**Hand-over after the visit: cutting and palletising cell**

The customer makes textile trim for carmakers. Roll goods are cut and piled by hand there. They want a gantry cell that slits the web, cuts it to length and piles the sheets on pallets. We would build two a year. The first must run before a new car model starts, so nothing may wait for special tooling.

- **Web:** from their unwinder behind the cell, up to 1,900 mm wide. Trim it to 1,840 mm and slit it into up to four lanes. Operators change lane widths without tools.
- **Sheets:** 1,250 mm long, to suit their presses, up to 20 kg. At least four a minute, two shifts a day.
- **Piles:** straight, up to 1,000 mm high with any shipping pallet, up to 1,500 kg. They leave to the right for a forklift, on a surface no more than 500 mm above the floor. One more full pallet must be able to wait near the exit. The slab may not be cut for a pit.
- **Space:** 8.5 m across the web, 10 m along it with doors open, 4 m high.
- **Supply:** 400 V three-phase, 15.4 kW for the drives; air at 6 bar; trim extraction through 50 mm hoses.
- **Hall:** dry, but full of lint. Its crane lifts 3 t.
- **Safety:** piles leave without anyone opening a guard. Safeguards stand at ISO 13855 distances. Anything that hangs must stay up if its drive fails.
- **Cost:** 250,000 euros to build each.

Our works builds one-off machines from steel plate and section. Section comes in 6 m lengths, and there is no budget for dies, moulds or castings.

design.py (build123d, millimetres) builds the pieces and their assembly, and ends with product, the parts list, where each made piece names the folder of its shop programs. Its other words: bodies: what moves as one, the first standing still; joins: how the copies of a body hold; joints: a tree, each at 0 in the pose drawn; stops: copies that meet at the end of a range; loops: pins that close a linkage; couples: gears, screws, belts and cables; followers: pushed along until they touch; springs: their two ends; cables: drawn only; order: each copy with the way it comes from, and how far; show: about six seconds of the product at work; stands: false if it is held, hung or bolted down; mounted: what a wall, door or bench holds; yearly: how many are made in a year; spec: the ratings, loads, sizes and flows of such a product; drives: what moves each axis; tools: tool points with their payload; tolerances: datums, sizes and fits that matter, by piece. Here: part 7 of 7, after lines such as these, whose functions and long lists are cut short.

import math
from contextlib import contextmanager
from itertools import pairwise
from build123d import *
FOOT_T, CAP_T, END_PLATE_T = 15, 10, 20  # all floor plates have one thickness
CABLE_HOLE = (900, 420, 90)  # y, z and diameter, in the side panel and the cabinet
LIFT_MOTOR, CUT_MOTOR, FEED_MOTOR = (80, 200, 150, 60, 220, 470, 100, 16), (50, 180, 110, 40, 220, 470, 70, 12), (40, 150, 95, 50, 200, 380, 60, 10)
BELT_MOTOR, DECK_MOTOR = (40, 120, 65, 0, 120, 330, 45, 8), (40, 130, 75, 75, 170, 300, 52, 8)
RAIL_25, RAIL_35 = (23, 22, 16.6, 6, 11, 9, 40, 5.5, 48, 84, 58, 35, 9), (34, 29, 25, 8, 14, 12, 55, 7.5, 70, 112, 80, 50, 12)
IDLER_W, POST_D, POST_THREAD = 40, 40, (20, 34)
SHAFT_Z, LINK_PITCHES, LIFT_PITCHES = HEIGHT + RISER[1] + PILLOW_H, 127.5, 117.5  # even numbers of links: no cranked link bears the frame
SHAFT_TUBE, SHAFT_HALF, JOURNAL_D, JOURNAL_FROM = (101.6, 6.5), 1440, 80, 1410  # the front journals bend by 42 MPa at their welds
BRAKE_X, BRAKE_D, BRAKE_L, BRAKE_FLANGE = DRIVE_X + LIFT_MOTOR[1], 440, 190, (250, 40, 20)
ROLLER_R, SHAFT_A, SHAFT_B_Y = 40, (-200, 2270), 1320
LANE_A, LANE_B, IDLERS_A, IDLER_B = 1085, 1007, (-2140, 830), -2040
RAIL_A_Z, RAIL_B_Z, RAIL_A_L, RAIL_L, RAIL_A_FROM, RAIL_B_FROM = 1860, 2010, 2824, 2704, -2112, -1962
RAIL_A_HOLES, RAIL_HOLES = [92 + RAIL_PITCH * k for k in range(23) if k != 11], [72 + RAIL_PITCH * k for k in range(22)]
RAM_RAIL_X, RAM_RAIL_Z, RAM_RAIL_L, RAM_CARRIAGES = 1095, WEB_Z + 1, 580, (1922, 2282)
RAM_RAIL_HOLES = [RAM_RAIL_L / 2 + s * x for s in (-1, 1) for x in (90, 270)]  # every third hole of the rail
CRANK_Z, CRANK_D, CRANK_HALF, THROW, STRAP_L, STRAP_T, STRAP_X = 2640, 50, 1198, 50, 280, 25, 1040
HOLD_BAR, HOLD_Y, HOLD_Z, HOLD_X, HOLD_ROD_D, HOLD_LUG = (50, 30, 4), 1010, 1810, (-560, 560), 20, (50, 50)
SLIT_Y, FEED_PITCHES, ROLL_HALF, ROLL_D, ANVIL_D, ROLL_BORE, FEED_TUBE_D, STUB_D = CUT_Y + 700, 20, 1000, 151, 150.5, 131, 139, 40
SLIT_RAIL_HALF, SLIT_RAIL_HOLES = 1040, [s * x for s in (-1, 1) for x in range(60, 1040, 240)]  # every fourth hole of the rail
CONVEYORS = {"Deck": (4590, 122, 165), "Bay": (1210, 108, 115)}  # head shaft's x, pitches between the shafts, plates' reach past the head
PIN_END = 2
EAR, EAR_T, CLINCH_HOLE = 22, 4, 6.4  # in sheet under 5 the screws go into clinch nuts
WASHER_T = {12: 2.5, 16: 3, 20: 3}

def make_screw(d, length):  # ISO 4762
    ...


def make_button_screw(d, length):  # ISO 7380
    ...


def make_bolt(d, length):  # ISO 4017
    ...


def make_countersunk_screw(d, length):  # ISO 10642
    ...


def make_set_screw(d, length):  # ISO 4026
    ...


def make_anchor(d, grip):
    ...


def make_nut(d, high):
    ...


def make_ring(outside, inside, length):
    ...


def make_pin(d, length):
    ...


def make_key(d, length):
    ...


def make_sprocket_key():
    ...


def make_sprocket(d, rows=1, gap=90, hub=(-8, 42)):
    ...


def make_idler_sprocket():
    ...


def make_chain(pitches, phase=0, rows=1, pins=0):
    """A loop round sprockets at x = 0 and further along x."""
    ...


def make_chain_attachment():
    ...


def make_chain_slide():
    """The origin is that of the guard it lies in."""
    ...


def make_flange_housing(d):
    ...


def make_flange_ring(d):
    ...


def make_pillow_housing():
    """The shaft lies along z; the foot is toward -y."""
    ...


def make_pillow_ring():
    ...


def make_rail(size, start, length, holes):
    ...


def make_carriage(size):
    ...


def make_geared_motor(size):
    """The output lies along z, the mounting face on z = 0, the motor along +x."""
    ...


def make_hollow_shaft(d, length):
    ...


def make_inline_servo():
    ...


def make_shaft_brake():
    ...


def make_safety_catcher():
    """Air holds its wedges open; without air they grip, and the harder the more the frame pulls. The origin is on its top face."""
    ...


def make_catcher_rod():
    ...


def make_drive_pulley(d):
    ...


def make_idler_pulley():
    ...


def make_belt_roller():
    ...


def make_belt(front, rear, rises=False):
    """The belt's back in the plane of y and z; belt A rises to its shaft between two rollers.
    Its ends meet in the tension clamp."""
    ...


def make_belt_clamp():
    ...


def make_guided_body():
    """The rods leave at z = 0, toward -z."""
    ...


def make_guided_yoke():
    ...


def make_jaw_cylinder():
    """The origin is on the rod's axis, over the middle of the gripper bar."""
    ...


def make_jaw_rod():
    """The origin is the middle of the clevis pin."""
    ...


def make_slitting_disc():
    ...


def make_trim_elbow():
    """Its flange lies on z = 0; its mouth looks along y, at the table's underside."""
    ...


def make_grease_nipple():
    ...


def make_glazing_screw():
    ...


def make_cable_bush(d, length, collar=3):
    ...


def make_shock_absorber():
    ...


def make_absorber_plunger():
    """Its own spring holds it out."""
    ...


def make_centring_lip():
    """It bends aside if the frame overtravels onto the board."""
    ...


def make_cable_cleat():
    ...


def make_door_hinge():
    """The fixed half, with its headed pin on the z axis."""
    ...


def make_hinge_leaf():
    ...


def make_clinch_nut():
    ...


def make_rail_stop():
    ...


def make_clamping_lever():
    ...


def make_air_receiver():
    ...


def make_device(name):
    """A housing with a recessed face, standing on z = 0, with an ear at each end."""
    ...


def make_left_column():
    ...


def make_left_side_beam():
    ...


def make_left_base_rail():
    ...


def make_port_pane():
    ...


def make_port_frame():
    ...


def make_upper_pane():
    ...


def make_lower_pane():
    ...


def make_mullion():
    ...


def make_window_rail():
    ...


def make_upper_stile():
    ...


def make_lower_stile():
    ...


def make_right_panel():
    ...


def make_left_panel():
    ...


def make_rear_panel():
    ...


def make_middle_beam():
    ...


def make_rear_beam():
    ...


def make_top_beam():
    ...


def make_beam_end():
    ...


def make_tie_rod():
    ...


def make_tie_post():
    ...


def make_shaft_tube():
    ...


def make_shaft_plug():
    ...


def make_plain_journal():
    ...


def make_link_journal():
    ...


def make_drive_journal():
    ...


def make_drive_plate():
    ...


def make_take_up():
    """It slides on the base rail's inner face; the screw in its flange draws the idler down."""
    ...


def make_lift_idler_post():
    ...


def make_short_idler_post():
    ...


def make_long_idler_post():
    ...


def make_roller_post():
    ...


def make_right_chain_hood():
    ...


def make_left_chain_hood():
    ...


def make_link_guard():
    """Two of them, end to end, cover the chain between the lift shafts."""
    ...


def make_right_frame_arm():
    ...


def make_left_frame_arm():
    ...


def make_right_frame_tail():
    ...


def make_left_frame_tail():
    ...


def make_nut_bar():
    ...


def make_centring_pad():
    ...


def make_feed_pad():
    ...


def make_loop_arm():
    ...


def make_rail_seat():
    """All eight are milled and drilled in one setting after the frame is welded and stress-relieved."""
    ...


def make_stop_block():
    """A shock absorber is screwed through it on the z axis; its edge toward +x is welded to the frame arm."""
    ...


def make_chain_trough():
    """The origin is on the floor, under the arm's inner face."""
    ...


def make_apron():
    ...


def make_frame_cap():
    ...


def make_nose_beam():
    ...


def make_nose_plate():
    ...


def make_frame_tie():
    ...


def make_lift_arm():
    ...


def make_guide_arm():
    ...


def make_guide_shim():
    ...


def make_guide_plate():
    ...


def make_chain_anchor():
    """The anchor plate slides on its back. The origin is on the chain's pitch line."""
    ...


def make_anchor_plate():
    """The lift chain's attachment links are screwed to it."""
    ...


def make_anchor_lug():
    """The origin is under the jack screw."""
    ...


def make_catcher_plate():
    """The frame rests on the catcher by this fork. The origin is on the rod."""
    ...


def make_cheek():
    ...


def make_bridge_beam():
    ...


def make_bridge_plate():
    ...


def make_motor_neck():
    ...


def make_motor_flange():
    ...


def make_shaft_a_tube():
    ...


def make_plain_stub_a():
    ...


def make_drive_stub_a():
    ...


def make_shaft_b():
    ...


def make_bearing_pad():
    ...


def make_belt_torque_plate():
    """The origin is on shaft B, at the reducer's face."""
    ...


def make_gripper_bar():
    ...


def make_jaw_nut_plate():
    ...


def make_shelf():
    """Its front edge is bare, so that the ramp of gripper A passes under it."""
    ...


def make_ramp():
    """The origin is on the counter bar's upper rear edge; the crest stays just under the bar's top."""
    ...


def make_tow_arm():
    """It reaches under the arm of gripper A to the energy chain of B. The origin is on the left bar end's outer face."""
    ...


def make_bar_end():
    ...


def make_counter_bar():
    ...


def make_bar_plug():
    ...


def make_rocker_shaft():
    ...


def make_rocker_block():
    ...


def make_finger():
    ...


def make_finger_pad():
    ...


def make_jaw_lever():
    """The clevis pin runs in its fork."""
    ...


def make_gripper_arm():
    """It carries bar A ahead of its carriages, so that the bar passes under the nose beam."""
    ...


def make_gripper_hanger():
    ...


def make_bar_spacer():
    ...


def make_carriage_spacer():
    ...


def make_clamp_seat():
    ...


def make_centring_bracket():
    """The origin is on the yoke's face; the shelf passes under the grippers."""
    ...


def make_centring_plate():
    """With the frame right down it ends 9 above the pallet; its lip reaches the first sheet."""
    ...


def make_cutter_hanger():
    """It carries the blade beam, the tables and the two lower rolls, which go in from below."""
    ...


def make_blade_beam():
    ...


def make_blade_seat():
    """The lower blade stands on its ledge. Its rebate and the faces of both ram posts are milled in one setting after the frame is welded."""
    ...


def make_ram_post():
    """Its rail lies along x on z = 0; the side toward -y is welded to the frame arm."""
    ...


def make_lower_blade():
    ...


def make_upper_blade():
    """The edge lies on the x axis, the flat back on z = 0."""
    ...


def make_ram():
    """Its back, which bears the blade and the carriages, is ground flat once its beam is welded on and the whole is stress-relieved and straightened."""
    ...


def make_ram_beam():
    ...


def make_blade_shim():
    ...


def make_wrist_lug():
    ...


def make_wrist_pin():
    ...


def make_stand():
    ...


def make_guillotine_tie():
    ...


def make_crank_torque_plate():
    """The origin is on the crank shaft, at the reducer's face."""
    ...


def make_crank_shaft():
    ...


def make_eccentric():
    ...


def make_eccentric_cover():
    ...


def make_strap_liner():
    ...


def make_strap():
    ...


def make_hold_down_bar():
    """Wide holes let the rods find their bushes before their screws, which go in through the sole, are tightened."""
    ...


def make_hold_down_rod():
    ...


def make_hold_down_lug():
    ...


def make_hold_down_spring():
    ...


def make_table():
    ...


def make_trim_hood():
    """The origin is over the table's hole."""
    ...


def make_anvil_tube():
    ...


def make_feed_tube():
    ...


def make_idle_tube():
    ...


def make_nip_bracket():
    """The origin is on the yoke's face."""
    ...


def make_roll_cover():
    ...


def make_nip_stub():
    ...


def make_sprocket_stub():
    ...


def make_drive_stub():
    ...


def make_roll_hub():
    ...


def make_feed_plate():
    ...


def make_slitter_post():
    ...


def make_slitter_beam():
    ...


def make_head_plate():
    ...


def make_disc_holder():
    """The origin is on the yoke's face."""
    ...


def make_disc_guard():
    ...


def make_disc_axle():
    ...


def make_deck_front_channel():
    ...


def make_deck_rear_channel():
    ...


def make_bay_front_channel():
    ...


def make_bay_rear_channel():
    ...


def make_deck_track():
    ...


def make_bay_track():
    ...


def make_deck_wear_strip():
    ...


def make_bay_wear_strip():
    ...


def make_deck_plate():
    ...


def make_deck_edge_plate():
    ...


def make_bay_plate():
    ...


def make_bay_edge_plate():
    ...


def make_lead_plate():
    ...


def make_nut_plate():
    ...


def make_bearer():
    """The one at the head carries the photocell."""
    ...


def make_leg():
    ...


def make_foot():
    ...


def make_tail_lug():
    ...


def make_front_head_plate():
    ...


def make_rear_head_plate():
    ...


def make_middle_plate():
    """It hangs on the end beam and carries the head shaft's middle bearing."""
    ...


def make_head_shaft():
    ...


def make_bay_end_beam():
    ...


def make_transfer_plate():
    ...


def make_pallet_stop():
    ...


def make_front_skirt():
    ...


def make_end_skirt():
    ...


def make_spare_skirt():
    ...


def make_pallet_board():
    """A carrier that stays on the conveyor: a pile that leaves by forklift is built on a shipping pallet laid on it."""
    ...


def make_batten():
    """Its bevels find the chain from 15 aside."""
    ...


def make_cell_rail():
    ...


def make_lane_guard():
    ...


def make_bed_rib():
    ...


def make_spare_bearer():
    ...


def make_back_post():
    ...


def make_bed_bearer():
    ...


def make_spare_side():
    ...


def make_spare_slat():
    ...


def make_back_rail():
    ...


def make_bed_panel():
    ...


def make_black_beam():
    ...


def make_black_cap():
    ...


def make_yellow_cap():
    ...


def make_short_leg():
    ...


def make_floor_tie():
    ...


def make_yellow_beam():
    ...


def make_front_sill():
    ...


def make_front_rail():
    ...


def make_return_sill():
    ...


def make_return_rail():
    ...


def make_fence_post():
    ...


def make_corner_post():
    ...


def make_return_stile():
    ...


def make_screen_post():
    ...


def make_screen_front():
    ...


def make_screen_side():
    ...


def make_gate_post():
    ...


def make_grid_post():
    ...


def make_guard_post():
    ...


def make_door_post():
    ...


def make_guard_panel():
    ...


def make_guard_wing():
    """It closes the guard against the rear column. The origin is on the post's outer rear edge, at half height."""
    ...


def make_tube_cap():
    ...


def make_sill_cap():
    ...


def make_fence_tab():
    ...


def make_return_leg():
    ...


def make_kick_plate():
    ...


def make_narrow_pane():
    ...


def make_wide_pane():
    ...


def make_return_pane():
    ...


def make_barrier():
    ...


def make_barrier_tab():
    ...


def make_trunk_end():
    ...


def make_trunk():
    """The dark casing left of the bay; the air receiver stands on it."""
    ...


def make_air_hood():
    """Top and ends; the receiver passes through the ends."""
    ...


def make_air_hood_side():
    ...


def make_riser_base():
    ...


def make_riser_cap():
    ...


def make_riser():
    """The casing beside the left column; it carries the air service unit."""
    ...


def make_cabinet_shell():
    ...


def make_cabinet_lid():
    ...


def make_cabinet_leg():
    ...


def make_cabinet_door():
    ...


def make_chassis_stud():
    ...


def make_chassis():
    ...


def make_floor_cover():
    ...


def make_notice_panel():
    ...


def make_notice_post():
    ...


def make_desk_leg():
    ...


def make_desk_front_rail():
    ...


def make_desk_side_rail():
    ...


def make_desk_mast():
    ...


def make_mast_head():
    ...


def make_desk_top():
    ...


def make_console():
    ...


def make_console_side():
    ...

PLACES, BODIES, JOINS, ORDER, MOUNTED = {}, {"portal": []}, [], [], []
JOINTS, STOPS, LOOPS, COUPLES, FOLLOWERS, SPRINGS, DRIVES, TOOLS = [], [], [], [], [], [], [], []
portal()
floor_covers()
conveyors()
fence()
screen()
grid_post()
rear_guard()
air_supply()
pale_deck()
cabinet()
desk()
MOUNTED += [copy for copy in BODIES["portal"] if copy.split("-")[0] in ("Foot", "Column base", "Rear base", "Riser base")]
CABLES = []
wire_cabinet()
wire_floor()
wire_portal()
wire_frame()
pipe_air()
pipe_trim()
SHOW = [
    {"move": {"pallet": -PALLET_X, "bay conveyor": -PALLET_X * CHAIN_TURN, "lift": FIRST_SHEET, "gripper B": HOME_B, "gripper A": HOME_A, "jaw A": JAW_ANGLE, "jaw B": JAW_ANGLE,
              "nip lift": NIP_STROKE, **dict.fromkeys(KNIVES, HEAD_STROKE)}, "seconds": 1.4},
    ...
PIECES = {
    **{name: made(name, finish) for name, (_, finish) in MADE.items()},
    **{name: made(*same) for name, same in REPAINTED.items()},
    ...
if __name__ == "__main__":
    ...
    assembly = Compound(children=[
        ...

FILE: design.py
        *[place * piece for piece in [make_left_column()] for place in PLACES["Left column"]],  # Left column
        *[place * piece for piece in [make_left_side_beam()] for place in PLACES["Left side beam"]],  # Left side beam
        *[place * piece for piece in [make_left_base_rail()] for place in PLACES["Left base rail"]],  # Left base rail
        *[place * piece for piece in [make_tie_post()] for place in PLACES["Tie post"]],  # Tie post
        *[place * piece for piece in [make_tie_rod()] for place in PLACES["Tie rod"]],  # Tie rod
        *[place * piece for piece in [make_take_up()] for place in PLACES["Take up"]],  # Take up
        *[place * piece for piece in [make_lift_idler_post()] for place in PLACES["Lift idler post"]],  # Lift idler post
        *[place * piece for piece in [make_ring(32, 20, IDLER_W)] for place in PLACES["Idler sprocket sleeve"]],  # Idler sprocket sleeve
        *[place * piece for piece in [make_idler_sprocket()] for place in PLACES["Idler sprocket"]],  # Idler sprocket
        *[place * piece for piece in [make_screw(20, 70)] for place in PLACES["Screw M20x70"]],  # Screw M20x70
        *[place * piece for piece in [make_screw(8, 16)] for place in PLACES["Screw M8x16"]],  # Screw M8x16
        *[place * piece for piece in [make_screw(8, 40)] for place in PLACES["Screw M8x40"]],  # Screw M8x40
        *[place * piece for piece in [make_bed_bearer()] for place in PLACES["Bed bearer"]],  # Bed bearer
        *[place * piece for piece in [make_leg()] for place in PLACES["Leg"]],  # Leg
        *[place * piece for piece in [make_foot()] for place in PLACES["Foot"]],  # Foot
        *[place * piece for piece in [make_anchor(12, FOOT_T)] for place in PLACES["Foot anchor"]],  # Foot anchor
        *[place * piece for piece in [make_bed_panel()] for place in PLACES["Bed panel"]],  # Bed panel
        *[place * piece for piece in [make_bed_rib()] for place in PLACES["Bed rib"]],  # Bed rib
        *[place * piece for piece in [make_frame_tie()] for place in PLACES["Frame tie"]],  # Frame tie
        *[place * piece for piece in [make_right_frame_tail()] for place in PLACES["Right frame tail"]],  # Right frame tail
        *[place * piece for piece in [make_left_frame_tail()] for place in PLACES["Left frame tail"]],  # Left frame tail
        *[place * piece for piece in [make_right_frame_arm()] for place in PLACES["Right frame arm"]],  # Right frame arm
        *[place * piece for piece in [make_nut_bar()] for place in PLACES["Nut bar"]],  # Nut bar
        *[place * piece for piece in [make_centring_pad()] for place in PLACES["Centring pad"]],  # Centring pad
        *[place * piece for piece in [make_rail_seat()] for place in PLACES["Rail seat"]],  # Rail seat
        *[place * piece for piece in [make_stop_block()] for place in PLACES["Stop block"]],  # Stop block
        *[place * piece for piece in [make_chain_trough()] for place in PLACES["Chain trough"]],  # Chain trough
        *[place * piece for piece in [make_cable_cleat()] for place in PLACES["Cable cleat"]],  # Cable cleat
        *[place * piece for piece in [make_loop_arm()] for place in PLACES["Loop arm"]],  # Loop arm
        *[place * piece for piece in [make_frame_cap()] for place in PLACES["Frame cap"]],  # Frame cap
        *[place * piece for piece in [make_lift_arm()] for place in PLACES["Lift arm"]],  # Lift arm
        *[place * piece for piece in [make_chain_anchor()] for place in PLACES["Chain anchor"]],  # Chain anchor
        *[place * piece for piece in [make_anchor_lug()] for place in PLACES["Anchor lug"]],  # Anchor lug
        *[place * piece for piece in [make_guide_plate()] for place in PLACES["Guide plate"]],  # Guide plate
        *[place * piece for piece in [make_guide_arm()] for place in PLACES["Guide arm"]],  # Guide arm
        *[place * piece for piece in [make_short_idler_post()] for place in PLACES["Short idler post"]],  # Short idler post
        *[place * piece for piece in [make_long_idler_post()] for place in PLACES["Long idler post"]],  # Long idler post
        *[place * piece for piece in [make_bearing_pad()] for place in PLACES["Bearing pad"]],  # Bearing pad
        *[place * piece for piece in [make_cutter_hanger()] for place in PLACES["Cutter hanger"]],  # Cutter hanger
        *[place * piece for piece in [make_stand()] for place in PLACES["Stand"]],  # Stand
        *[place * piece for piece in [make_slitter_post()] for place in PLACES["Slitter post"]],  # Slitter post
        *[place * piece for piece in [make_left_frame_arm()] for place in PLACES["Left frame arm"]],  # Left frame arm
        *[place * piece for piece in [make_feed_pad()] for place in PLACES["Feed pad"]],  # Feed pad
        *[place * piece for piece in [make_blade_beam()] for place in PLACES["Blade beam"]],  # Blade beam
        *[place * piece for piece in [make_blade_seat()] for place in PLACES["Blade seat"]],  # Blade seat
        *[place * piece for piece in [make_ram_post()] for place in PLACES["Ram post"]],  # Ram post
        *[place * piece for piece in [make_apron()] for place in PLACES["Apron"]],  # Apron
        *[place * piece for piece in [make_table()] for place in PLACES["Table"]],  # Table
        *[place * piece for piece in [make_trim_hood()] for place in PLACES["Trim hood"]],  # Trim hood
        *[place * piece for piece in [make_guillotine_tie()] for place in PLACES["Guillotine tie"]],  # Guillotine tie
        *[place * piece for piece in [make_slitter_beam()] for place in PLACES["Slitter beam"]],  # Slitter beam
        *[place * piece for piece in [make_anvil_tube()] for place in PLACES["Anvil tube"]],  # Anvil tube
        *[place * piece for piece in [make_roll_hub()] for place in PLACES["Roll hub"]],  # Roll hub
        *[place * piece for piece in [make_sprocket_stub()] for place in PLACES["Sprocket stub"]],  # Sprocket stub
        *[place * piece for piece in [make_nip_stub()] for place in PLACES["Nip stub"]],  # Nip stub
        *[place * piece for piece in [make_flange_housing(40)] for place in PLACES["Bearing 40 housing"]],  # Bearing 40 housing
        *[place * piece for piece in [make_flange_ring(40)] for place in PLACES["Bearing 40 ring"]],  # Bearing 40 ring
        *[place * piece for piece in [make_set_screw(6, 8)] for place in PLACES["Set screw M6x8"]],  # Set screw M6x8
        *[place * piece for piece in [make_ring(24, 13, WASHER_T[12])] for place in PLACES["Washer M12"]],  # Washer M12
        *[place * piece for piece in [make_bolt(12, 30)] for place in PLACES["Bolt M12x30"]],  # Bolt M12x30
        *[place * piece for piece in [make_key(40, 45)] for place in PLACES["Key 12x45"]],  # Key 12x45
        *[place * piece for piece in [make_sprocket(40)] for place in PLACES["Sprocket"]],  # Sprocket
        *[place * piece for piece in [make_set_screw(8, 20)] for place in PLACES["Set screw M8x20"]],  # Set screw M8x20
        *[place * piece for piece in [make_feed_tube()] for place in PLACES["Feed tube"]],  # Feed tube
        *[place * piece for piece in [make_drive_stub()] for place in PLACES["Drive stub"]],  # Drive stub
        *[place * piece for piece in [make_roll_cover()] for place in PLACES["Roll cover"]],  # Roll cover
        *[place * piece for piece in [make_chain(FEED_PITCHES)] for place in PLACES["Feed chain"]],  # Feed chain
        *[place * piece for piece in [make_key(40, 80)] for place in PLACES["Key 12x80"]],  # Key 12x80
        *[place * piece for piece in [make_feed_plate()] for place in PLACES["Feed plate"]],  # Feed plate
        *[place * piece for piece in [make_geared_motor(FEED_MOTOR)] for place in PLACES["Feed motor"]],  # Feed motor
        *[place * piece for piece in [make_hollow_shaft(*FEED_MOTOR[:2])] for place in PLACES["Feed motor shaft"]],  # Feed motor shaft
        *[place * piece for piece in [make_screw(10, 30)] for place in PLACES["Screw M10x30"]],  # Screw M10x30
        *[place * piece for piece in [make_guided_body()] for place in PLACES["Guided cylinder"]],  # Guided cylinder
        *[place * piece for piece in [make_guided_yoke()] for place in PLACES["Guided cylinder yoke"]],  # Guided cylinder yoke
        *[place * piece for piece in [make_nip_bracket()] for place in PLACES["Nip bracket"]],  # Nip bracket
        *[place * piece for piece in [make_screw(8, 20)] for place in PLACES["Screw M8x20"]],  # Screw M8x20
        *[place * piece for piece in [make_screw(8, 65)] for place in PLACES["Screw M8x65"]],  # Screw M8x65
        *[place * piece for piece in [make_idle_tube()] for place in PLACES["Idle tube"]],  # Idle tube
        *[place * piece for piece in [make_trim_elbow()] for place in PLACES["Trim elbow"]],  # Trim elbow
        *[place * piece for piece in [make_screw(6, 25)] for place in PLACES["Screw M6x25"]],  # Screw M6x25
        *[place * piece for piece in [make_rail(RAIL_25, -SLIT_RAIL_HALF, 2 * SLIT_RAIL_HALF, SLIT_RAIL_HOLES)] for place in PLACES["Slitter rail"]],  # Slitter rail
        *[place * piece for piece in [make_carriage(RAIL_25)] for place in PLACES["Slitter carriage"]],  # Slitter carriage
        *[place * piece for piece in [make_screw(6, 20)] for place in PLACES["Screw M6x20"]],  # Screw M6x20
        *[place * piece for piece in [make_rail_stop()] for place in PLACES["Rail stop"]],  # Rail stop
        *[place * piece for piece in [make_head_plate()] for place in PLACES["Head plate"]],  # Head plate
        *[place * piece for piece in [make_disc_holder()] for place in PLACES["Disc holder"]],  # Disc holder
        *[place * piece for piece in [make_disc_guard()] for place in PLACES["Disc guard"]],  # Disc guard
        *[place * piece for piece in [make_screw(8, 25)] for place in PLACES["Screw M8x25"]],  # Screw M8x25
        *[place * piece for piece in [make_slitting_disc()] for place in PLACES["Slitting disc"]],  # Slitting disc
        *[place * piece for piece in [make_ring(28.6, 20, 14)] for place in PLACES["Disc bearing inner"]],  # Disc bearing inner
        *[place * piece for piece in [make_ring(47, 28.7, 14)] for place in PLACES["Disc bearing outer"]],  # Disc bearing outer
        *[place * piece for piece in [make_disc_axle()] for place in PLACES["Disc axle"]],  # Disc axle
        *[place * piece for piece in [make_screw(12, 80)] for place in PLACES["Screw M12x80"]],  # Screw M12x80
        *[place * piece for piece in [make_clamping_lever()] for place in PLACES["Clamping lever"]],  # Clamping lever
        *[place * piece for piece in [make_shaft_b()] for place in PLACES["Shaft B"]],  # Shaft B
        *[place * piece for piece in [make_geared_motor(BELT_MOTOR)] for place in PLACES["Servo B"]],  # Servo B
        *[place * piece for piece in [make_hollow_shaft(*BELT_MOTOR[:2])] for place in PLACES["Servo B shaft"]],  # Servo B shaft
        *[place * piece for piece in [make_belt_torque_plate()] for place in PLACES["Belt torque plate"]],  # Belt torque plate
        *[place * piece for piece in [make_drive_pulley(40)] for place in PLACES["Drive pulley B"]],  # Drive pulley B
        *[place * piece for piece in [make_blade_shim()] for place in PLACES["Blade shim"]],  # Blade shim
        *[place * piece for piece in [make_lower_blade()] for place in PLACES["Lower blade"]],  # Lower blade
        *[place * piece for piece in [make_rail(RAIL_25, 0, RAM_RAIL_L, RAM_RAIL_HOLES)] for place in PLACES["Ram rail"]],  # Ram rail
        *[place * piece for piece in [make_carriage(RAIL_25)] for place in PLACES["Gripper carriage"]],  # Gripper carriage
        *[place * piece for piece in [make_ram()] for place in PLACES["Ram"]],  # Ram
        *[place * piece for piece in [make_ram_beam()] for place in PLACES["Ram beam"]],  # Ram beam
        *[place * piece for piece in [make_wrist_lug()] for place in PLACES["Wrist lug"]],  # Wrist lug
        *[place * piece for piece in [make_hold_down_lug()] for place in PLACES["Hold down lug"]],  # Hold down lug
        *[place * piece for piece in [make_ring(23, 20, HOLD_LUG[1])] for place in PLACES["Rod bush"]],  # Rod bush
        *[place * piece for piece in [make_upper_blade()] for place in PLACES["Upper blade"]],  # Upper blade
        *[place * piece for piece in [make_hold_down_bar()] for place in PLACES["Hold down bar"]],  # Hold down bar
        *[place * piece for piece in [make_hold_down_rod()] for place in PLACES["Hold down rod"]],  # Hold down rod
        *[place * piece for piece in [make_screw(10, 20)] for place in PLACES["Screw M10x20"]],  # Screw M10x20
        *[place * piece for piece in [make_hold_down_spring()] for place in PLACES["Hold down spring"]],  # Hold down spring
        *[place * piece for piece in [make_ring(30, 10.5, 2.5)] for place in PLACES["Large washer M10"]],  # Large washer M10
        *[place * piece for piece in [make_crank_shaft()] for place in PLACES["Crank shaft"]],  # Crank shaft
        *[place * piece for piece in [make_key(50, 100)] for place in PLACES["Key 14x100"]],  # Key 14x100
        *[place * piece for piece in [make_geared_motor(CUT_MOTOR)] for place in PLACES["Guillotine motor"]],  # Guillotine motor
        *[place * piece for piece in [make_hollow_shaft(*CUT_MOTOR[:2])] for place in PLACES["Guillotine motor shaft"]],  # Guillotine motor shaft
        *[place * piece for piece in [make_crank_torque_plate()] for place in PLACES["Crank torque plate"]],  # Crank torque plate
        *[place * piece for piece in [make_key(50, 45)] for place in PLACES["Key 14x45"]],  # Key 14x45
        *[place * piece for piece in [make_eccentric()] for place in PLACES["Eccentric"]],  # Eccentric
        *[place * piece for piece in [make_strap()] for place in PLACES["Strap"]],  # Strap
        *[place * piece for piece in [make_strap_liner()] for place in PLACES["Strap liner"]],  # Strap liner
        *[place * piece for piece in [make_ring(28, 25, STRAP_T)] for place in PLACES["Wrist bush"]],  # Wrist bush
        *[place * piece for piece in [make_grease_nipple()] for place in PLACES["Grease nipple"]],  # Grease nipple
        *[place * piece for piece in [make_eccentric_cover()] for place in PLACES["Eccentric cover"]],  # Eccentric cover
        *[place * piece for piece in [make_flange_housing(50)] for place in PLACES["Bearing 50 housing"]],  # Bearing 50 housing
        *[place * piece for piece in [make_flange_ring(50)] for place in PLACES["Bearing 50 ring"]],  # Bearing 50 ring
        *[place * piece for piece in [make_ring(30, 17, WASHER_T[16])] for place in PLACES["Washer M16"]],  # Washer M16
        *[place * piece for piece in [make_wrist_pin()] for place in PLACES["Wrist pin"]],  # Wrist pin
        *[place * piece for piece in [make_device("Home switch")] for place in PLACES["Home switch"]],  # Home switch
        *[place * piece for piece in [make_button_screw(5, 10)] for place in PLACES["Button screw M5x10"]],  # Button screw M5x10
        *[place * piece for piece in [make_rail(RAIL_25, 0, RAIL_A_L, RAIL_A_HOLES)] for place in PLACES["Rail A"]],  # Rail A
        *[place * piece for piece in [make_shock_absorber()] for place in PLACES["Shock absorber"]],  # Shock absorber
        *[place * piece for piece in [make_absorber_plunger()] for place in PLACES["Absorber plunger"]],  # Absorber plunger
        *[place * piece for piece in [make_gripper_bar()] for place in PLACES["Gripper bar A"]],  # Gripper bar A
        *[place * piece for piece in [make_jaw_nut_plate()] for place in PLACES["Jaw nut plate"]],  # Jaw nut plate
        *[place * piece for piece in [make_bar_end()] for place in PLACES["Bar end"]],  # Bar end
        *[place * piece for piece in [make_counter_bar()] for place in PLACES["Counter bar A"]],  # Counter bar A
        *[place * piece for piece in [make_bar_plug()] for place in PLACES["Bar plug"]],  # Bar plug
        *[place * piece for piece in [make_ramp()] for place in PLACES["Ramp"]],  # Ramp
        *[place * piece for piece in [make_rocker_shaft()] for place in PLACES["Rocker shaft"]],  # Rocker shaft
        *[place * piece for piece in [make_finger()] for place in PLACES["Finger"]],  # Finger
        *[place * piece for piece in [make_set_screw(8, 12)] for place in PLACES["Set screw M8x12"]],  # Set screw M8x12
        *[place * piece for piece in [make_finger_pad()] for place in PLACES["Finger pad"]],  # Finger pad
        *[place * piece for piece in [make_rocker_block()] for place in PLACES["Rocker block"]],  # Rocker block
        *[place * piece for piece in [make_jaw_lever()] for place in PLACES["Jaw lever"]],  # Jaw lever
        *[place * piece for piece in [make_ring(8, 5, 40)] for place in PLACES["Lever pin"]],  # Lever pin
        *[place * piece for piece in [make_jaw_cylinder()] for place in PLACES["Jaw cylinder"]],  # Jaw cylinder
        *[place * piece for piece in [make_jaw_rod()] for place in PLACES["Jaw cylinder rod"]],  # Jaw cylinder rod
        *[place * piece for piece in [make_bar_spacer()] for place in PLACES["Bar spacer"]],  # Bar spacer
        *[place * piece for piece in [make_gripper_arm()] for place in PLACES["Gripper arm"]],  # Gripper arm
        *[place * piece for piece in [make_clamp_seat()] for place in PLACES["Clamp seat"]],  # Clamp seat
        *[place * piece for piece in [make_rail(RAIL_25, 0, RAIL_L, RAIL_HOLES)] for place in PLACES["Gripper rail"]],  # Gripper rail
        *[place * piece for piece in [make_gripper_bar()] for place in PLACES["Gripper bar"]],  # Gripper bar
        *[place * piece for piece in [make_counter_bar()] for place in PLACES["Counter bar"]],  # Counter bar
        *[place * piece for piece in [make_shelf()] for place in PLACES["Shelf"]],  # Shelf
        *[place * piece for piece in [make_gripper_hanger()] for place in PLACES["Gripper hanger"]],  # Gripper hanger
        *[place * piece for piece in [make_carriage_spacer()] for place in PLACES["Carriage spacer"]],  # Carriage spacer
        *[place * piece for piece in [make_screw(6, 60)] for place in PLACES["Screw M6x60"]],  # Screw M6x60
        *[place * piece for piece in [make_tow_arm()] for place in PLACES["Tow arm"]],  # Tow arm
        *[place * piece for piece in [make_nose_beam()] for place in PLACES["Nose beam"]],  # Nose beam
        *[place * piece for piece in [make_nose_plate()] for place in PLACES["Nose plate"]],  # Nose plate
        *[place * piece for piece in [make_cheek()] for place in PLACES["Cheek"]],  # Cheek
        *[place * piece for piece in [make_roller_post()] for place in PLACES["Roller post"]],  # Roller post
        *[place * piece for piece in [make_motor_neck()] for place in PLACES["Motor neck"]],  # Motor neck
        *[place * piece for piece in [make_motor_flange()] for place in PLACES["Motor flange"]],  # Motor flange
        *[place * piece for piece in [make_shaft_a_tube()] for place in PLACES["Shaft A tube"]],  # Shaft A tube
        *[place * piece for piece in [make_plain_stub_a()] for place in PLACES["Plain stub A"]],  # Plain stub A
        *[place * piece for piece in [make_key(30, 40)] for place in PLACES["Key 8x40"]],  # Key 8x40
        *[place * piece for piece in [make_drive_pulley(30)] for place in PLACES["Drive pulley A"]],  # Drive pulley A
        *[place * piece for piece in [make_flange_housing(30)] for place in PLACES["Bearing 30 housing"]],  # Bearing 30 housing
        *[place * piece for piece in [make_flange_ring(30)] for place in PLACES["Bearing 30 ring"]],  # Bearing 30 ring
        *[place * piece for piece in [make_drive_stub_a()] for place in PLACES["Drive stub A"]],  # Drive stub A
        *[place * piece for piece in [make_bridge_beam()] for place in PLACES["Bridge beam"]],  # Bridge beam
        *[place * piece for piece in [make_bridge_plate()] for place in PLACES["Bridge plate"]],  # Bridge plate
        *[place * piece for piece in [make_inline_servo()] for place in PLACES["Servo A"]],  # Servo A
        *[place * piece for piece in [make_hollow_shaft(30, 80)] for place in PLACES["Servo A shaft"]],  # Servo A shaft
        *[place * piece for piece in [make_ring(32, 20, IDLER_W)] for place in PLACES["Idler pulley sleeve"]],  # Idler pulley sleeve
        *[place * piece for piece in [make_idler_pulley()] for place in PLACES["Idler pulley"]],  # Idler pulley
        *[place * piece for piece in [make_ring(32, 20, IDLER_W)] for place in PLACES["Belt roller sleeve"]],  # Belt roller sleeve
        *[place * piece for piece in [make_belt_roller()] for place in PLACES["Belt roller"]],  # Belt roller
        *[place * piece for piece in [make_belt(*IDLERS_A, True)] for place in PLACES["Belt A"]],  # Belt A
        *[place * piece for piece in [make_belt_clamp()] for place in PLACES["Belt clamp"]],  # Belt clamp
        *[place * piece for piece in [make_belt(IDLER_B, SHAFT_B_Y)] for place in PLACES["Belt B"]],  # Belt B
        *[place * piece for piece in [make_centring_bracket()] for place in PLACES["Centring bracket"]],  # Centring bracket
        *[place * piece for piece in [make_centring_plate()] for place in PLACES["Centring plate"]],  # Centring plate
        *[place * piece for piece in [make_centring_lip()] for place in PLACES["Centring lip"]],  # Centring lip
        *[place * piece for piece in [make_anchor_plate()] for place in PLACES["Anchor plate"]],  # Anchor plate
        *[place * piece for piece in [make_device("Frame box")] for place in PLACES["Frame box"]],  # Frame box
        *[place * piece for piece in [make_device("Valve terminal")] for place in PLACES["Valve terminal"]],  # Valve terminal
        *[place * piece for piece in [make_device("Stop button")] for place in PLACES["Stop button"]],  # Stop button
        *[place * piece for piece in [make_cable_bush(25, 25)] for place in PLACES["Cable bush 25"]],  # Cable bush 25

        *[place * piece for piece in [make_guide_shim()] for place in PLACES["Guide shim"]],  # Guide shim
        *[place * piece for piece in [make_safety_catcher()] for place in PLACES["Safety catcher"]],  # Safety catcher
        *[place * piece for piece in [make_catcher_rod()] for place in PLACES["Catcher rod"]],  # Catcher rod
        *[place * piece for piece in [make_catcher_plate()] for place in PLACES["Catcher plate"]],  # Catcher plate
        *[place * piece for piece in [make_device("Overtravel switch")] for place in PLACES["Overtravel switch"]],  # Overtravel switch
        *[place * piece for piece in [make_device("Height sensor")] for place in PLACES["Height sensor"]],  # Height sensor
        *[place * piece for piece in [make_middle_beam()] for place in PLACES["Middle beam"]],  # Middle beam
        *[place * piece for piece in [make_beam_end()] for place in PLACES["Beam end"]],  # Beam end
        *[place * piece for piece in [make_pin(12, 24)] for place in PLACES["Dowel"]],  # Dowel
        *[place * piece for piece in [make_screw(16, 25)] for place in PLACES["Screw M16x25"]],  # Screw M16x25
        *[place * piece for piece in [make_top_beam()] for place in PLACES["Top beam"]],  # Top beam
        *[place * piece for piece in [make_device("Junction box")] for place in PLACES["Junction box"]],  # Junction box
        *[place * piece for piece in [make_rear_beam()] for place in PLACES["Rear beam"]],  # Rear beam
        *[place * piece for piece in [make_shaft_tube()] for place in PLACES["Shaft tube"]],  # Shaft tube
        *[place * piece for piece in [make_shaft_plug()] for place in PLACES["Shaft plug"]],  # Shaft plug
        *[place * piece for piece in [make_link_journal()] for place in PLACES["Link journal"]],  # Link journal
        *[place * piece for piece in [make_sprocket_key()] for place in PLACES["Key 22x70"]],  # Key 22x70
        *[place * piece for piece in [make_sprocket(JOURNAL_D, hub=(-50, 42))] for place in PLACES["Lift sprocket"]],  # Lift sprocket
        *[place * piece for piece in [make_pillow_housing()] for place in PLACES["Pillow block housing"]],  # Pillow block housing
        *[place * piece for piece in [make_pillow_ring()] for place in PLACES["Pillow block ring"]],  # Pillow block ring
        *[place * piece for piece in [make_plain_journal()] for place in PLACES["Plain journal"]],  # Plain journal
        *[place * piece for piece in [make_sprocket(JOURNAL_D, 2, hub=(-36, 36))] for place in PLACES["Front link sprocket"]],  # Front link sprocket
        *[place * piece for piece in [make_ring(37, 21, WASHER_T[20])] for place in PLACES["Washer M20"]],  # Washer M20
        *[place * piece for piece in [make_nut(16, 8)] for place in PLACES["Lock nut M16"]],  # Lock nut M16
        *[place * piece for piece in [make_drive_journal()] for place in PLACES["Drive journal"]],  # Drive journal
        *[place * piece for piece in [make_sprocket(JOURNAL_D, 2, -90, hub=(-36, 36))] for place in PLACES["Rear link sprocket"]],  # Rear link sprocket
        *[place * piece for piece in [make_key(JOURNAL_D, 140)] for place in PLACES["Key 22x140"]],  # Key 22x140
        *[place * piece for piece in [make_drive_plate()] for place in PLACES["Drive plate"]],  # Drive plate
        *[place * piece for piece in [make_geared_motor(LIFT_MOTOR)] for place in PLACES["Lift motor"]],  # Lift motor
        *[place * piece for piece in [make_hollow_shaft(*LIFT_MOTOR[:2])] for place in PLACES["Lift motor shaft"]],  # Lift motor shaft
        *[place * piece for piece in [make_shaft_brake()] for place in PLACES["Shaft brake"]],  # Shaft brake
        *[place * piece for piece in [make_hollow_shaft(JOURNAL_D, BRAKE_L)] for place in PLACES["Shaft brake hub"]],  # Shaft brake hub
        *[place * piece for piece in [make_link_guard()] for place in PLACES["Link guard"]],  # Link guard
        *[place * piece for piece in [make_chain_slide()] for place in PLACES["Chain slide"]],  # Chain slide
        *[place * piece for piece in [make_screw(5, 16)] for place in PLACES["Screw M5x16"]],  # Screw M5x16
        *[place * piece for piece in [make_chain(LINK_PITCHES, rows=2)] for place in PLACES["Link chain"]],  # Link chain
        *[place * piece for piece in [make_chain(LIFT_PITCHES, 0.25)] for place in PLACES["Lift chain"]],  # Lift chain
        *[place * piece for piece in [make_chain_attachment()] for place in PLACES["Chain attachment"]],  # Chain attachment
        *[place * piece for piece in [make_right_chain_hood()] for place in PLACES["Right chain hood"]],  # Right chain hood
        *[place * piece for piece in [make_left_chain_hood()] for place in PLACES["Left chain hood"]],  # Left chain hood
        *[place * piece for piece in [make_right_panel()] for place in PLACES["Right panel"]],  # Right panel
        *[place * piece for piece in [make_clinch_nut()] for place in PLACES["Clinch nut"]],  # Clinch nut
        *[place * piece for piece in [make_rear_panel()] for place in PLACES["Rear panel"]],  # Rear panel
        *[place * piece for piece in [make_window_rail()] for place in PLACES["Window rail"]],  # Window rail
        *[place * piece for piece in [make_upper_stile()] for place in PLACES["Upper stile"]],  # Upper stile
        *[place * piece for piece in [make_upper_pane()] for place in PLACES["Upper pane"]],  # Upper pane
        *[place * piece for piece in [make_glazing_screw()] for place in PLACES["Glazing screw"]],  # Glazing screw
        *[place * piece for piece in [make_lower_stile()] for place in PLACES["Lower stile"]],  # Lower stile
        *[place * piece for piece in [make_mullion()] for place in PLACES["Mullion"]],  # Mullion
        *[place * piece for piece in [make_lower_pane()] for place in PLACES["Lower pane"]],  # Lower pane
        *[place * piece for piece in [make_port_pane()] for place in PLACES["Port pane"]],  # Port pane
        *[place * piece for piece in [make_port_frame()] for place in PLACES["Port frame"]],  # Port frame
        *[place * piece for piece in [make_button_screw(5, 12)] for place in PLACES["Button screw M5x12"]],  # Button screw M5x12
        *[place * piece for piece in [make_left_panel()] for place in PLACES["Left panel"]],  # Left panel
        *[place * piece for piece in [make_device("Light grid")] for place in PLACES["Light grid"]],  # Light grid
        *[place * piece for piece in [make_device("Muting lamp")] for place in PLACES["Muting lamp"]],  # Muting lamp
        *[place * piece for piece in [make_device("Sheet counter")] for place in PLACES["Sheet counter"]],  # Sheet counter
        *[place * piece for piece in [make_device("Warning lamp")] for place in PLACES["Warning lamp"]],  # Warning lamp
        *[place * piece for piece in [make_device("Upper grid")] for place in PLACES["Upper grid"]],  # Upper grid
        *[place * piece for piece in [make_floor_cover()] for place in PLACES["Floor cover"]],  # Floor cover
        *[place * piece for piece in [make_anchor(8, EAR_T)] for place in PLACES["Cover anchor"]],  # Cover anchor
        *[place * piece for piece in [make_device("Floor box")] for place in PLACES["Floor box"]],  # Floor box
        *[place * piece for piece in [make_bay_front_channel()] for place in PLACES["Bay front channel"]],  # Bay front channel
        *[place * piece for piece in [make_bearer()] for place in PLACES["Bearer"]],  # Bearer
        *[place * piece for piece in [make_bay_rear_channel()] for place in PLACES["Bay rear channel"]],  # Bay rear channel
        *[place * piece for piece in [make_nut_plate()] for place in PLACES["Nut plate"]],  # Nut plate
        *[place * piece for piece in [make_bay_track()] for place in PLACES["Bay track"]],  # Bay track
        *[place * piece for piece in [make_tail_lug()] for place in PLACES["Tail lug"]],  # Tail lug
        *[place * piece for piece in [make_device("Pallet photocell")] for place in PLACES["Pallet photocell"]],  # Pallet photocell
        *[place * piece for piece in [make_head_shaft()] for place in PLACES["Head shaft"]],  # Head shaft
        *[place * piece for piece in [make_rear_head_plate()] for place in PLACES["Rear head plate"]],  # Rear head plate
        *[place * piece for piece in [make_front_head_plate()] for place in PLACES["Front head plate"]],  # Front head plate
        *[place * piece for piece in [make_bay_end_beam()] for place in PLACES["Bay end beam"]],  # Bay end beam
        *[place * piece for piece in [make_middle_plate()] for place in PLACES["Middle plate"]],  # Middle plate
        *[place * piece for piece in [make_transfer_plate()] for place in PLACES["Transfer plate"]],  # Transfer plate
        *[place * piece for piece in [make_geared_motor(DECK_MOTOR)] for place in PLACES["Conveyor motor"]],  # Conveyor motor
        *[place * piece for piece in [make_hollow_shaft(*DECK_MOTOR[:2])] for place in PLACES["Conveyor motor shaft"]],  # Conveyor motor shaft
        *[place * piece for piece in [make_bay_wear_strip()] for place in PLACES["Bay wear strip"]],  # Bay wear strip
        *[place * piece for piece in [make_countersunk_screw(5, 12)] for place in PLACES["Countersunk screw M5x12"]],  # Countersunk screw M5x12
        *[place * piece for piece in [make_chain(CONVEYORS["Bay"][1], pins=PIN_END)] for place in PLACES["Bay chain"]],  # Bay chain
        *[place * piece for piece in [make_bay_edge_plate()] for place in PLACES["Bay edge plate"]],  # Bay edge plate
        *[place * piece for piece in [make_lead_plate()] for place in PLACES["Lead plate"]],  # Lead plate
        *[place * piece for piece in [make_bay_plate()] for place in PLACES["Bay plate"]],  # Bay plate
        *[place * piece for piece in [make_pallet_stop()] for place in PLACES["Pallet stop"]],  # Pallet stop
        *[place * piece for piece in [make_deck_front_channel()] for place in PLACES["Deck front channel"]],  # Deck front channel
        *[place * piece for piece in [make_deck_rear_channel()] for place in PLACES["Deck rear channel"]],  # Deck rear channel
        *[place * piece for piece in [make_deck_track()] for place in PLACES["Deck track"]],  # Deck track
        *[place * piece for piece in [make_cell_rail()] for place in PLACES["Cell rail"]],  # Cell rail
        *[place * piece for piece in [make_lane_guard()] for place in PLACES["Lane guard"]],  # Lane guard
        *[place * piece for piece in [make_end_skirt()] for place in PLACES["End skirt"]],  # End skirt
        *[place * piece for piece in [make_deck_wear_strip()] for place in PLACES["Deck wear strip"]],  # Deck wear strip
        *[place * piece for piece in [make_chain(CONVEYORS["Deck"][1], pins=PIN_END)] for place in PLACES["Deck chain"]],  # Deck chain
        *[place * piece for piece in [make_deck_edge_plate()] for place in PLACES["Deck edge plate"]],  # Deck edge plate
        *[place * piece for piece in [make_deck_plate()] for place in PLACES["Deck plate"]],  # Deck plate
        *[place * piece for piece in [make_front_skirt()] for place in PLACES["Front skirt"]],  # Front skirt
        *[place * piece for piece in [make_pallet_board()] for place in PLACES["Pallet board"]],  # Pallet board
        *[place * piece for piece in [make_batten()] for place in PLACES["Batten"]],  # Batten
        *[place * piece for piece in [make_black_beam()] for place in PLACES["Black beam"]],  # Black beam
        *[place * piece for piece in [make_yellow_beam()] for place in PLACES["Yellow beam"]],  # Yellow beam
        *[place * piece for piece in [make_black_cap()] for place in PLACES["Black cap"]],  # Black cap
        *[place * piece for piece in [make_yellow_cap()] for place in PLACES["Yellow cap"]],  # Yellow cap
        *[place * piece for piece in [make_short_leg()] for place in PLACES["Short leg"]],  # Short leg
        *[place * piece for piece in [make_floor_tie()] for place in PLACES["Floor tie"]],  # Floor tie
        *[place * piece for piece in [make_front_sill()] for place in PLACES["Front sill"]],  # Front sill
        *[place * piece for piece in [make_corner_post()] for place in PLACES["Corner post"]],  # Corner post
        *[place * piece for piece in [make_fence_post()] for place in PLACES["Fence post"]],  # Fence post
        *[place * piece for piece in [make_gate_post()] for place in PLACES["Gate post"]],  # Gate post
        *[place * piece for piece in [make_front_rail()] for place in PLACES["Front rail"]],  # Front rail
        *[place * piece for piece in [make_sill_cap()] for place in PLACES["Sill cap"]],  # Sill cap
        *[place * piece for piece in [make_tube_cap()] for place in PLACES["Tube cap"]],  # Tube cap
        *[place * piece for piece in [make_fence_tab()] for place in PLACES["Fence tab"]],  # Fence tab
        *[place * piece for piece in [make_narrow_pane()] for place in PLACES["Narrow pane"]],  # Narrow pane
        *[place * piece for piece in [make_wide_pane()] for place in PLACES["Wide pane"]],  # Wide pane
        *[place * piece for piece in [make_device("Fence box")] for place in PLACES["Fence box"]],  # Fence box
        *[place * piece for piece in [make_return_sill()] for place in PLACES["Return sill"]],  # Return sill
        *[place * piece for piece in [make_return_stile()] for place in PLACES["Return stile"]],  # Return stile
        *[place * piece for piece in [make_return_rail()] for place in PLACES["Return rail"]],  # Return rail
        *[place * piece for piece in [make_return_leg()] for place in PLACES["Return leg"]],  # Return leg
        *[place * piece for piece in [make_kick_plate()] for place in PLACES["Kick plate"]],  # Kick plate
        *[place * piece for piece in [make_return_pane()] for place in PLACES["Return pane"]],  # Return pane
        *[place * piece for piece in [make_barrier()] for place in PLACES["Barrier"]],  # Barrier
        *[place * piece for piece in [make_barrier_tab()] for place in PLACES["Barrier tab"]],  # Barrier tab
        *[place * piece for piece in [make_screen_post()] for place in PLACES["Screen post"]],  # Screen post
        *[place * piece for piece in [make_screen_front()] for place in PLACES["Screen front"]],  # Screen front
        *[place * piece for piece in [make_screen_side()] for place in PLACES["Screen side"]],  # Screen side
        *[place * piece for piece in [make_grid_post()] for place in PLACES["Grid post"]],  # Grid post
        *[place * piece for piece in [make_device("Grid receiver")] for place in PLACES["Grid receiver"]],  # Grid receiver
        *[place * piece for piece in [make_guard_post()] for place in PLACES["Guard post"]],  # Guard post
        *[place * piece for piece in [make_guard_wing()] for place in PLACES["Guard wing"]],  # Guard wing
        *[place * piece for piece in [make_guard_panel()] for place in PLACES["Guard panel"]],  # Guard panel
        *[place * piece for piece in [make_door_post()] for place in PLACES["Door post"]],  # Door post
        *[place * piece for piece in [make_device("Door lock")] for place in PLACES["Door lock"]],  # Door lock
        *[place * piece for piece in [make_device("Reset button")] for place in PLACES["Reset button"]],  # Reset button
        *[place * piece for piece in [make_door_hinge()] for place in PLACES["Door hinge"]],  # Door hinge
        *[place * piece for piece in [make_hinge_leaf()] for place in PLACES["Hinge leaf"]],  # Hinge leaf
        *[place * piece for piece in [make_device("Door handle")] for place in PLACES["Door handle"]],  # Door handle
        *[place * piece for piece in [make_trunk()] for place in PLACES["Trunk"]],  # Trunk
        *[place * piece for piece in [make_trunk_end()] for place in PLACES["Trunk end"]],  # Trunk end
        *[place * piece for piece in [make_air_receiver()] for place in PLACES["Air receiver"]],  # Air receiver
        *[place * piece for piece in [make_air_hood()] for place in PLACES["Air hood"]],  # Air hood
        *[place * piece for piece in [make_air_hood_side()] for place in PLACES["Air hood side"]],  # Air hood side
        *[place * piece for piece in [make_riser()] for place in PLACES["Riser"]],  # Riser
        *[place * piece for piece in [make_riser_base()] for place in PLACES["Riser base"]],  # Riser base
        *[place * piece for piece in [make_riser_cap()] for place in PLACES["Riser cap"]],  # Riser cap
        *[place * piece for piece in [make_device("Air service unit")] for place in PLACES["Air service unit"]],  # Air service unit
        *[place * piece for piece in [make_spare_side()] for place in PLACES["Spare side"]],  # Spare side
        *[place * piece for piece in [make_spare_bearer()] for place in PLACES["Spare bearer"]],  # Spare bearer
        *[place * piece for piece in [make_spare_slat()] for place in PLACES["Spare slat"]],  # Spare slat
        *[place * piece for piece in [make_spare_skirt()] for place in PLACES["Spare skirt"]],  # Spare skirt
        *[place * piece for piece in [make_back_post()] for place in PLACES["Back post"]],  # Back post
        *[place * piece for piece in [make_back_rail()] for place in PLACES["Back rail"]],  # Back rail
        *[place * piece for piece in [make_cabinet_lid()] for place in PLACES["Cabinet lid"]],  # Cabinet lid
        *[place * piece for piece in [make_cabinet_shell()] for place in PLACES["Cabinet shell"]],  # Cabinet shell
        *[place * piece for piece in [make_cabinet_leg()] for place in PLACES["Cabinet leg"]],  # Cabinet leg
        *[place * piece for piece in [make_chassis_stud()] for place in PLACES["Chassis stud"]],  # Chassis stud
        *[place * piece for piece in [make_chassis()] for place in PLACES["Chassis"]],  # Chassis
        *[place * piece for piece in [make_device("Inverter")] for place in PLACES["Inverter"]],  # Inverter
        *[place * piece for piece in [make_device("Servo drive")] for place in PLACES["Servo drive"]],  # Servo drive
        *[place * piece for piece in [make_device("Controller")] for place in PLACES["Controller"]],  # Controller
        *[place * piece for piece in [make_device("Safety relay")] for place in PLACES["Safety relay"]],  # Safety relay
        *[place * piece for piece in [make_device("Power supply")] for place in PLACES["Power supply"]],  # Power supply
        *[place * piece for piece in [make_device("Contactor")] for place in PLACES["Contactor"]],  # Contactor
        *[place * piece for piece in [make_device("Breaker row")] for place in PLACES["Breaker row"]],  # Breaker row
        *[place * piece for piece in [make_device("Terminal row")] for place in PLACES["Terminal row"]],  # Terminal row
        *[place * piece for piece in [make_device("Isolator")] for place in PLACES["Isolator"]],  # Isolator
        *[place * piece for piece in [make_device("Filter fan")] for place in PLACES["Filter fan"]],  # Filter fan
        *[place * piece for piece in [make_cable_bush(CABLE_HOLE[2], 10, 20)] for place in PLACES["Cable entry"]],  # Cable entry
        *[place * piece for piece in [make_cabinet_door()] for place in PLACES["Cabinet door"]],  # Cabinet door
        *[place * piece for piece in [make_notice_post()] for place in PLACES["Notice post"]],  # Notice post
        *[place * piece for piece in [make_notice_panel()] for place in PLACES["Notice panel"]],  # Notice panel
        *[place * piece for piece in [make_desk_top()] for place in PLACES["Desk top"]],  # Desk top
        *[place * piece for piece in [make_desk_leg()] for place in PLACES["Desk leg"]],  # Desk leg
        *[place * piece for piece in [make_desk_front_rail()] for place in PLACES["Desk front rail"]],  # Desk front rail
        *[place * piece for piece in [make_desk_side_rail()] for place in PLACES["Desk side rail"]],  # Desk side rail
        *[place * piece for piece in [make_desk_mast()] for place in PLACES["Desk mast"]],  # Desk mast
        *[place * piece for piece in [make_mast_head()] for place in PLACES["Mast head"]],  # Mast head
        *[place * piece for piece in [make_console()] for place in PLACES["Console"]],  # Console
        *[place * piece for piece in [make_console_side()] for place in PLACES["Console side"]],  # Console side
        *[place * piece for piece in [make_device("Touch screen")] for place in PLACES["Touch screen"]],  # Touch screen
        *[place * piece for piece in [make_device("Label printer")] for place in PLACES["Label printer"]],  # Label printer
    ])

product = {
    "name": "Gantry cutting and palletising cell",
    "yearly": 2,
    "pieces": PIECES, "bodies": BODIES, "joins": JOINS, "joints": JOINTS, "stops": STOPS, "loops": LOOPS, "couples": COUPLES, "followers": FOLLOWERS, "springs": SPRINGS,
    "drives": DRIVES,
    "tools": TOOLS,
    # Supply rails
    #   400 V three-phase, 40 A: mains cable 5 x 10 mm2 -> isolator -> main breaker -> two contactors in series -> two rows of branch breakers -> inverters and servo drives.
    #   Each drive has its own breaker and 2.5 mm2: 16 A for lift and guillotine, 10 A for the others. The shaft brake has 2 A.
    #   Earth: from the bar on the terminal row to studs on cabinet, door, portal and both conveyors; to the frame's stud and each motor by a core of their cables.
    #   24 V, 20 A: power supply behind its 6 A breaker, each output fused at 2 to 4 A -> controller, safety relay, and by the terminal row fan, sensors, valves, servo brakes and desk.
    #   13 A are drawn at most. Fence, rear guard and desk carry 24 V only.
    #   Air, 6 bar: receiver -> service unit with dump valve -> left loop -> valve terminal -> 5 slitter, 2 nip, 2 centring and 4 jaw cylinders, and both catchers.
    # Motors, each on a screened cable of its own, 2.5 mm2 with its encoder and brake pairs
    #   Lift 8.2 A: inverter 1, under floor covers and up the duct. Its brake is on the inverter's relay; the shaft brake (0.6 A) is on the contactors' fourth poles, by its own cable.
    #   Guillotine 8.2 A with brake: inverter 2; feed 4.8 A: inverter 3; servos A and B with brakes, 3.5 A and 10 A peak: servo drives 1 and 2; all by the right loop.
    #   Bay and deck conveyors 2.6 A each: inverters 4 and 5, under floor covers and the deck. The inverters give 1.5 times the rated torque.
    # Inputs and outputs of the controller
    #   A field bus runs from it through all seven drives. It keeps the grippers apart by their absolute encoders.
    #   Home switches of grippers and ram, reed switches, the catchers' state switches and the valves: frame box and signal loop, touch screen and printer: floor cables.
    #   Sheet counter and lamps: right column. Dump valve and pressure switch: junction box.
    # Stop circuit, two channels
    #   Three stop buttons (desk, rear door, frame), door lock, light curtain, overtravel switches and height sensor -> safety relay, with a pair to each drive's safe torque off.
    #   On a trip the drives brake under power; after 0.15 s the relay drops safe torque off, both contactors, all brakes and the dump valve, and the catchers grip.
    #   They also grip when the height sensor sees the frame sink faster than 200 mm/s, or part from the lift's encoder, as after a broken chain or key.
    #   The reset at the door must be pressed before the one on the desk. While the latter is held, the lift may creep away from an overtravel switch.
    #   The curtain covers the pallet exit from 440 to 2100; the beams that the conveyor hides are blanked. It stands 497 from the outermost bolt heads on the frame: ISO 13855 asks 2000 x 0.18 + 128 = 488.
    #   The empty board passes under it. Four muting cells, covered in their order while the conveyors run outward, mute it for 15 s at most, with all drives on and of the frame
    #   in safe torque off until the next reset. The board covers none of them where it is stacked or unloaded.
    "cables": CABLES,
    "tolerances": {"together": [[f"{column} column", "Beam end"] for column in ("Right", "Left", "Rear")]},  # the dowel holes of the cross beams, 12 H7
    "order": ORDER,
    "show": SHOW,
    "stands": False,
    "mounted": MOUNTED,
    "spec": {"grams": 7_500_000, "volts": 400, "watts": 15_400},
}
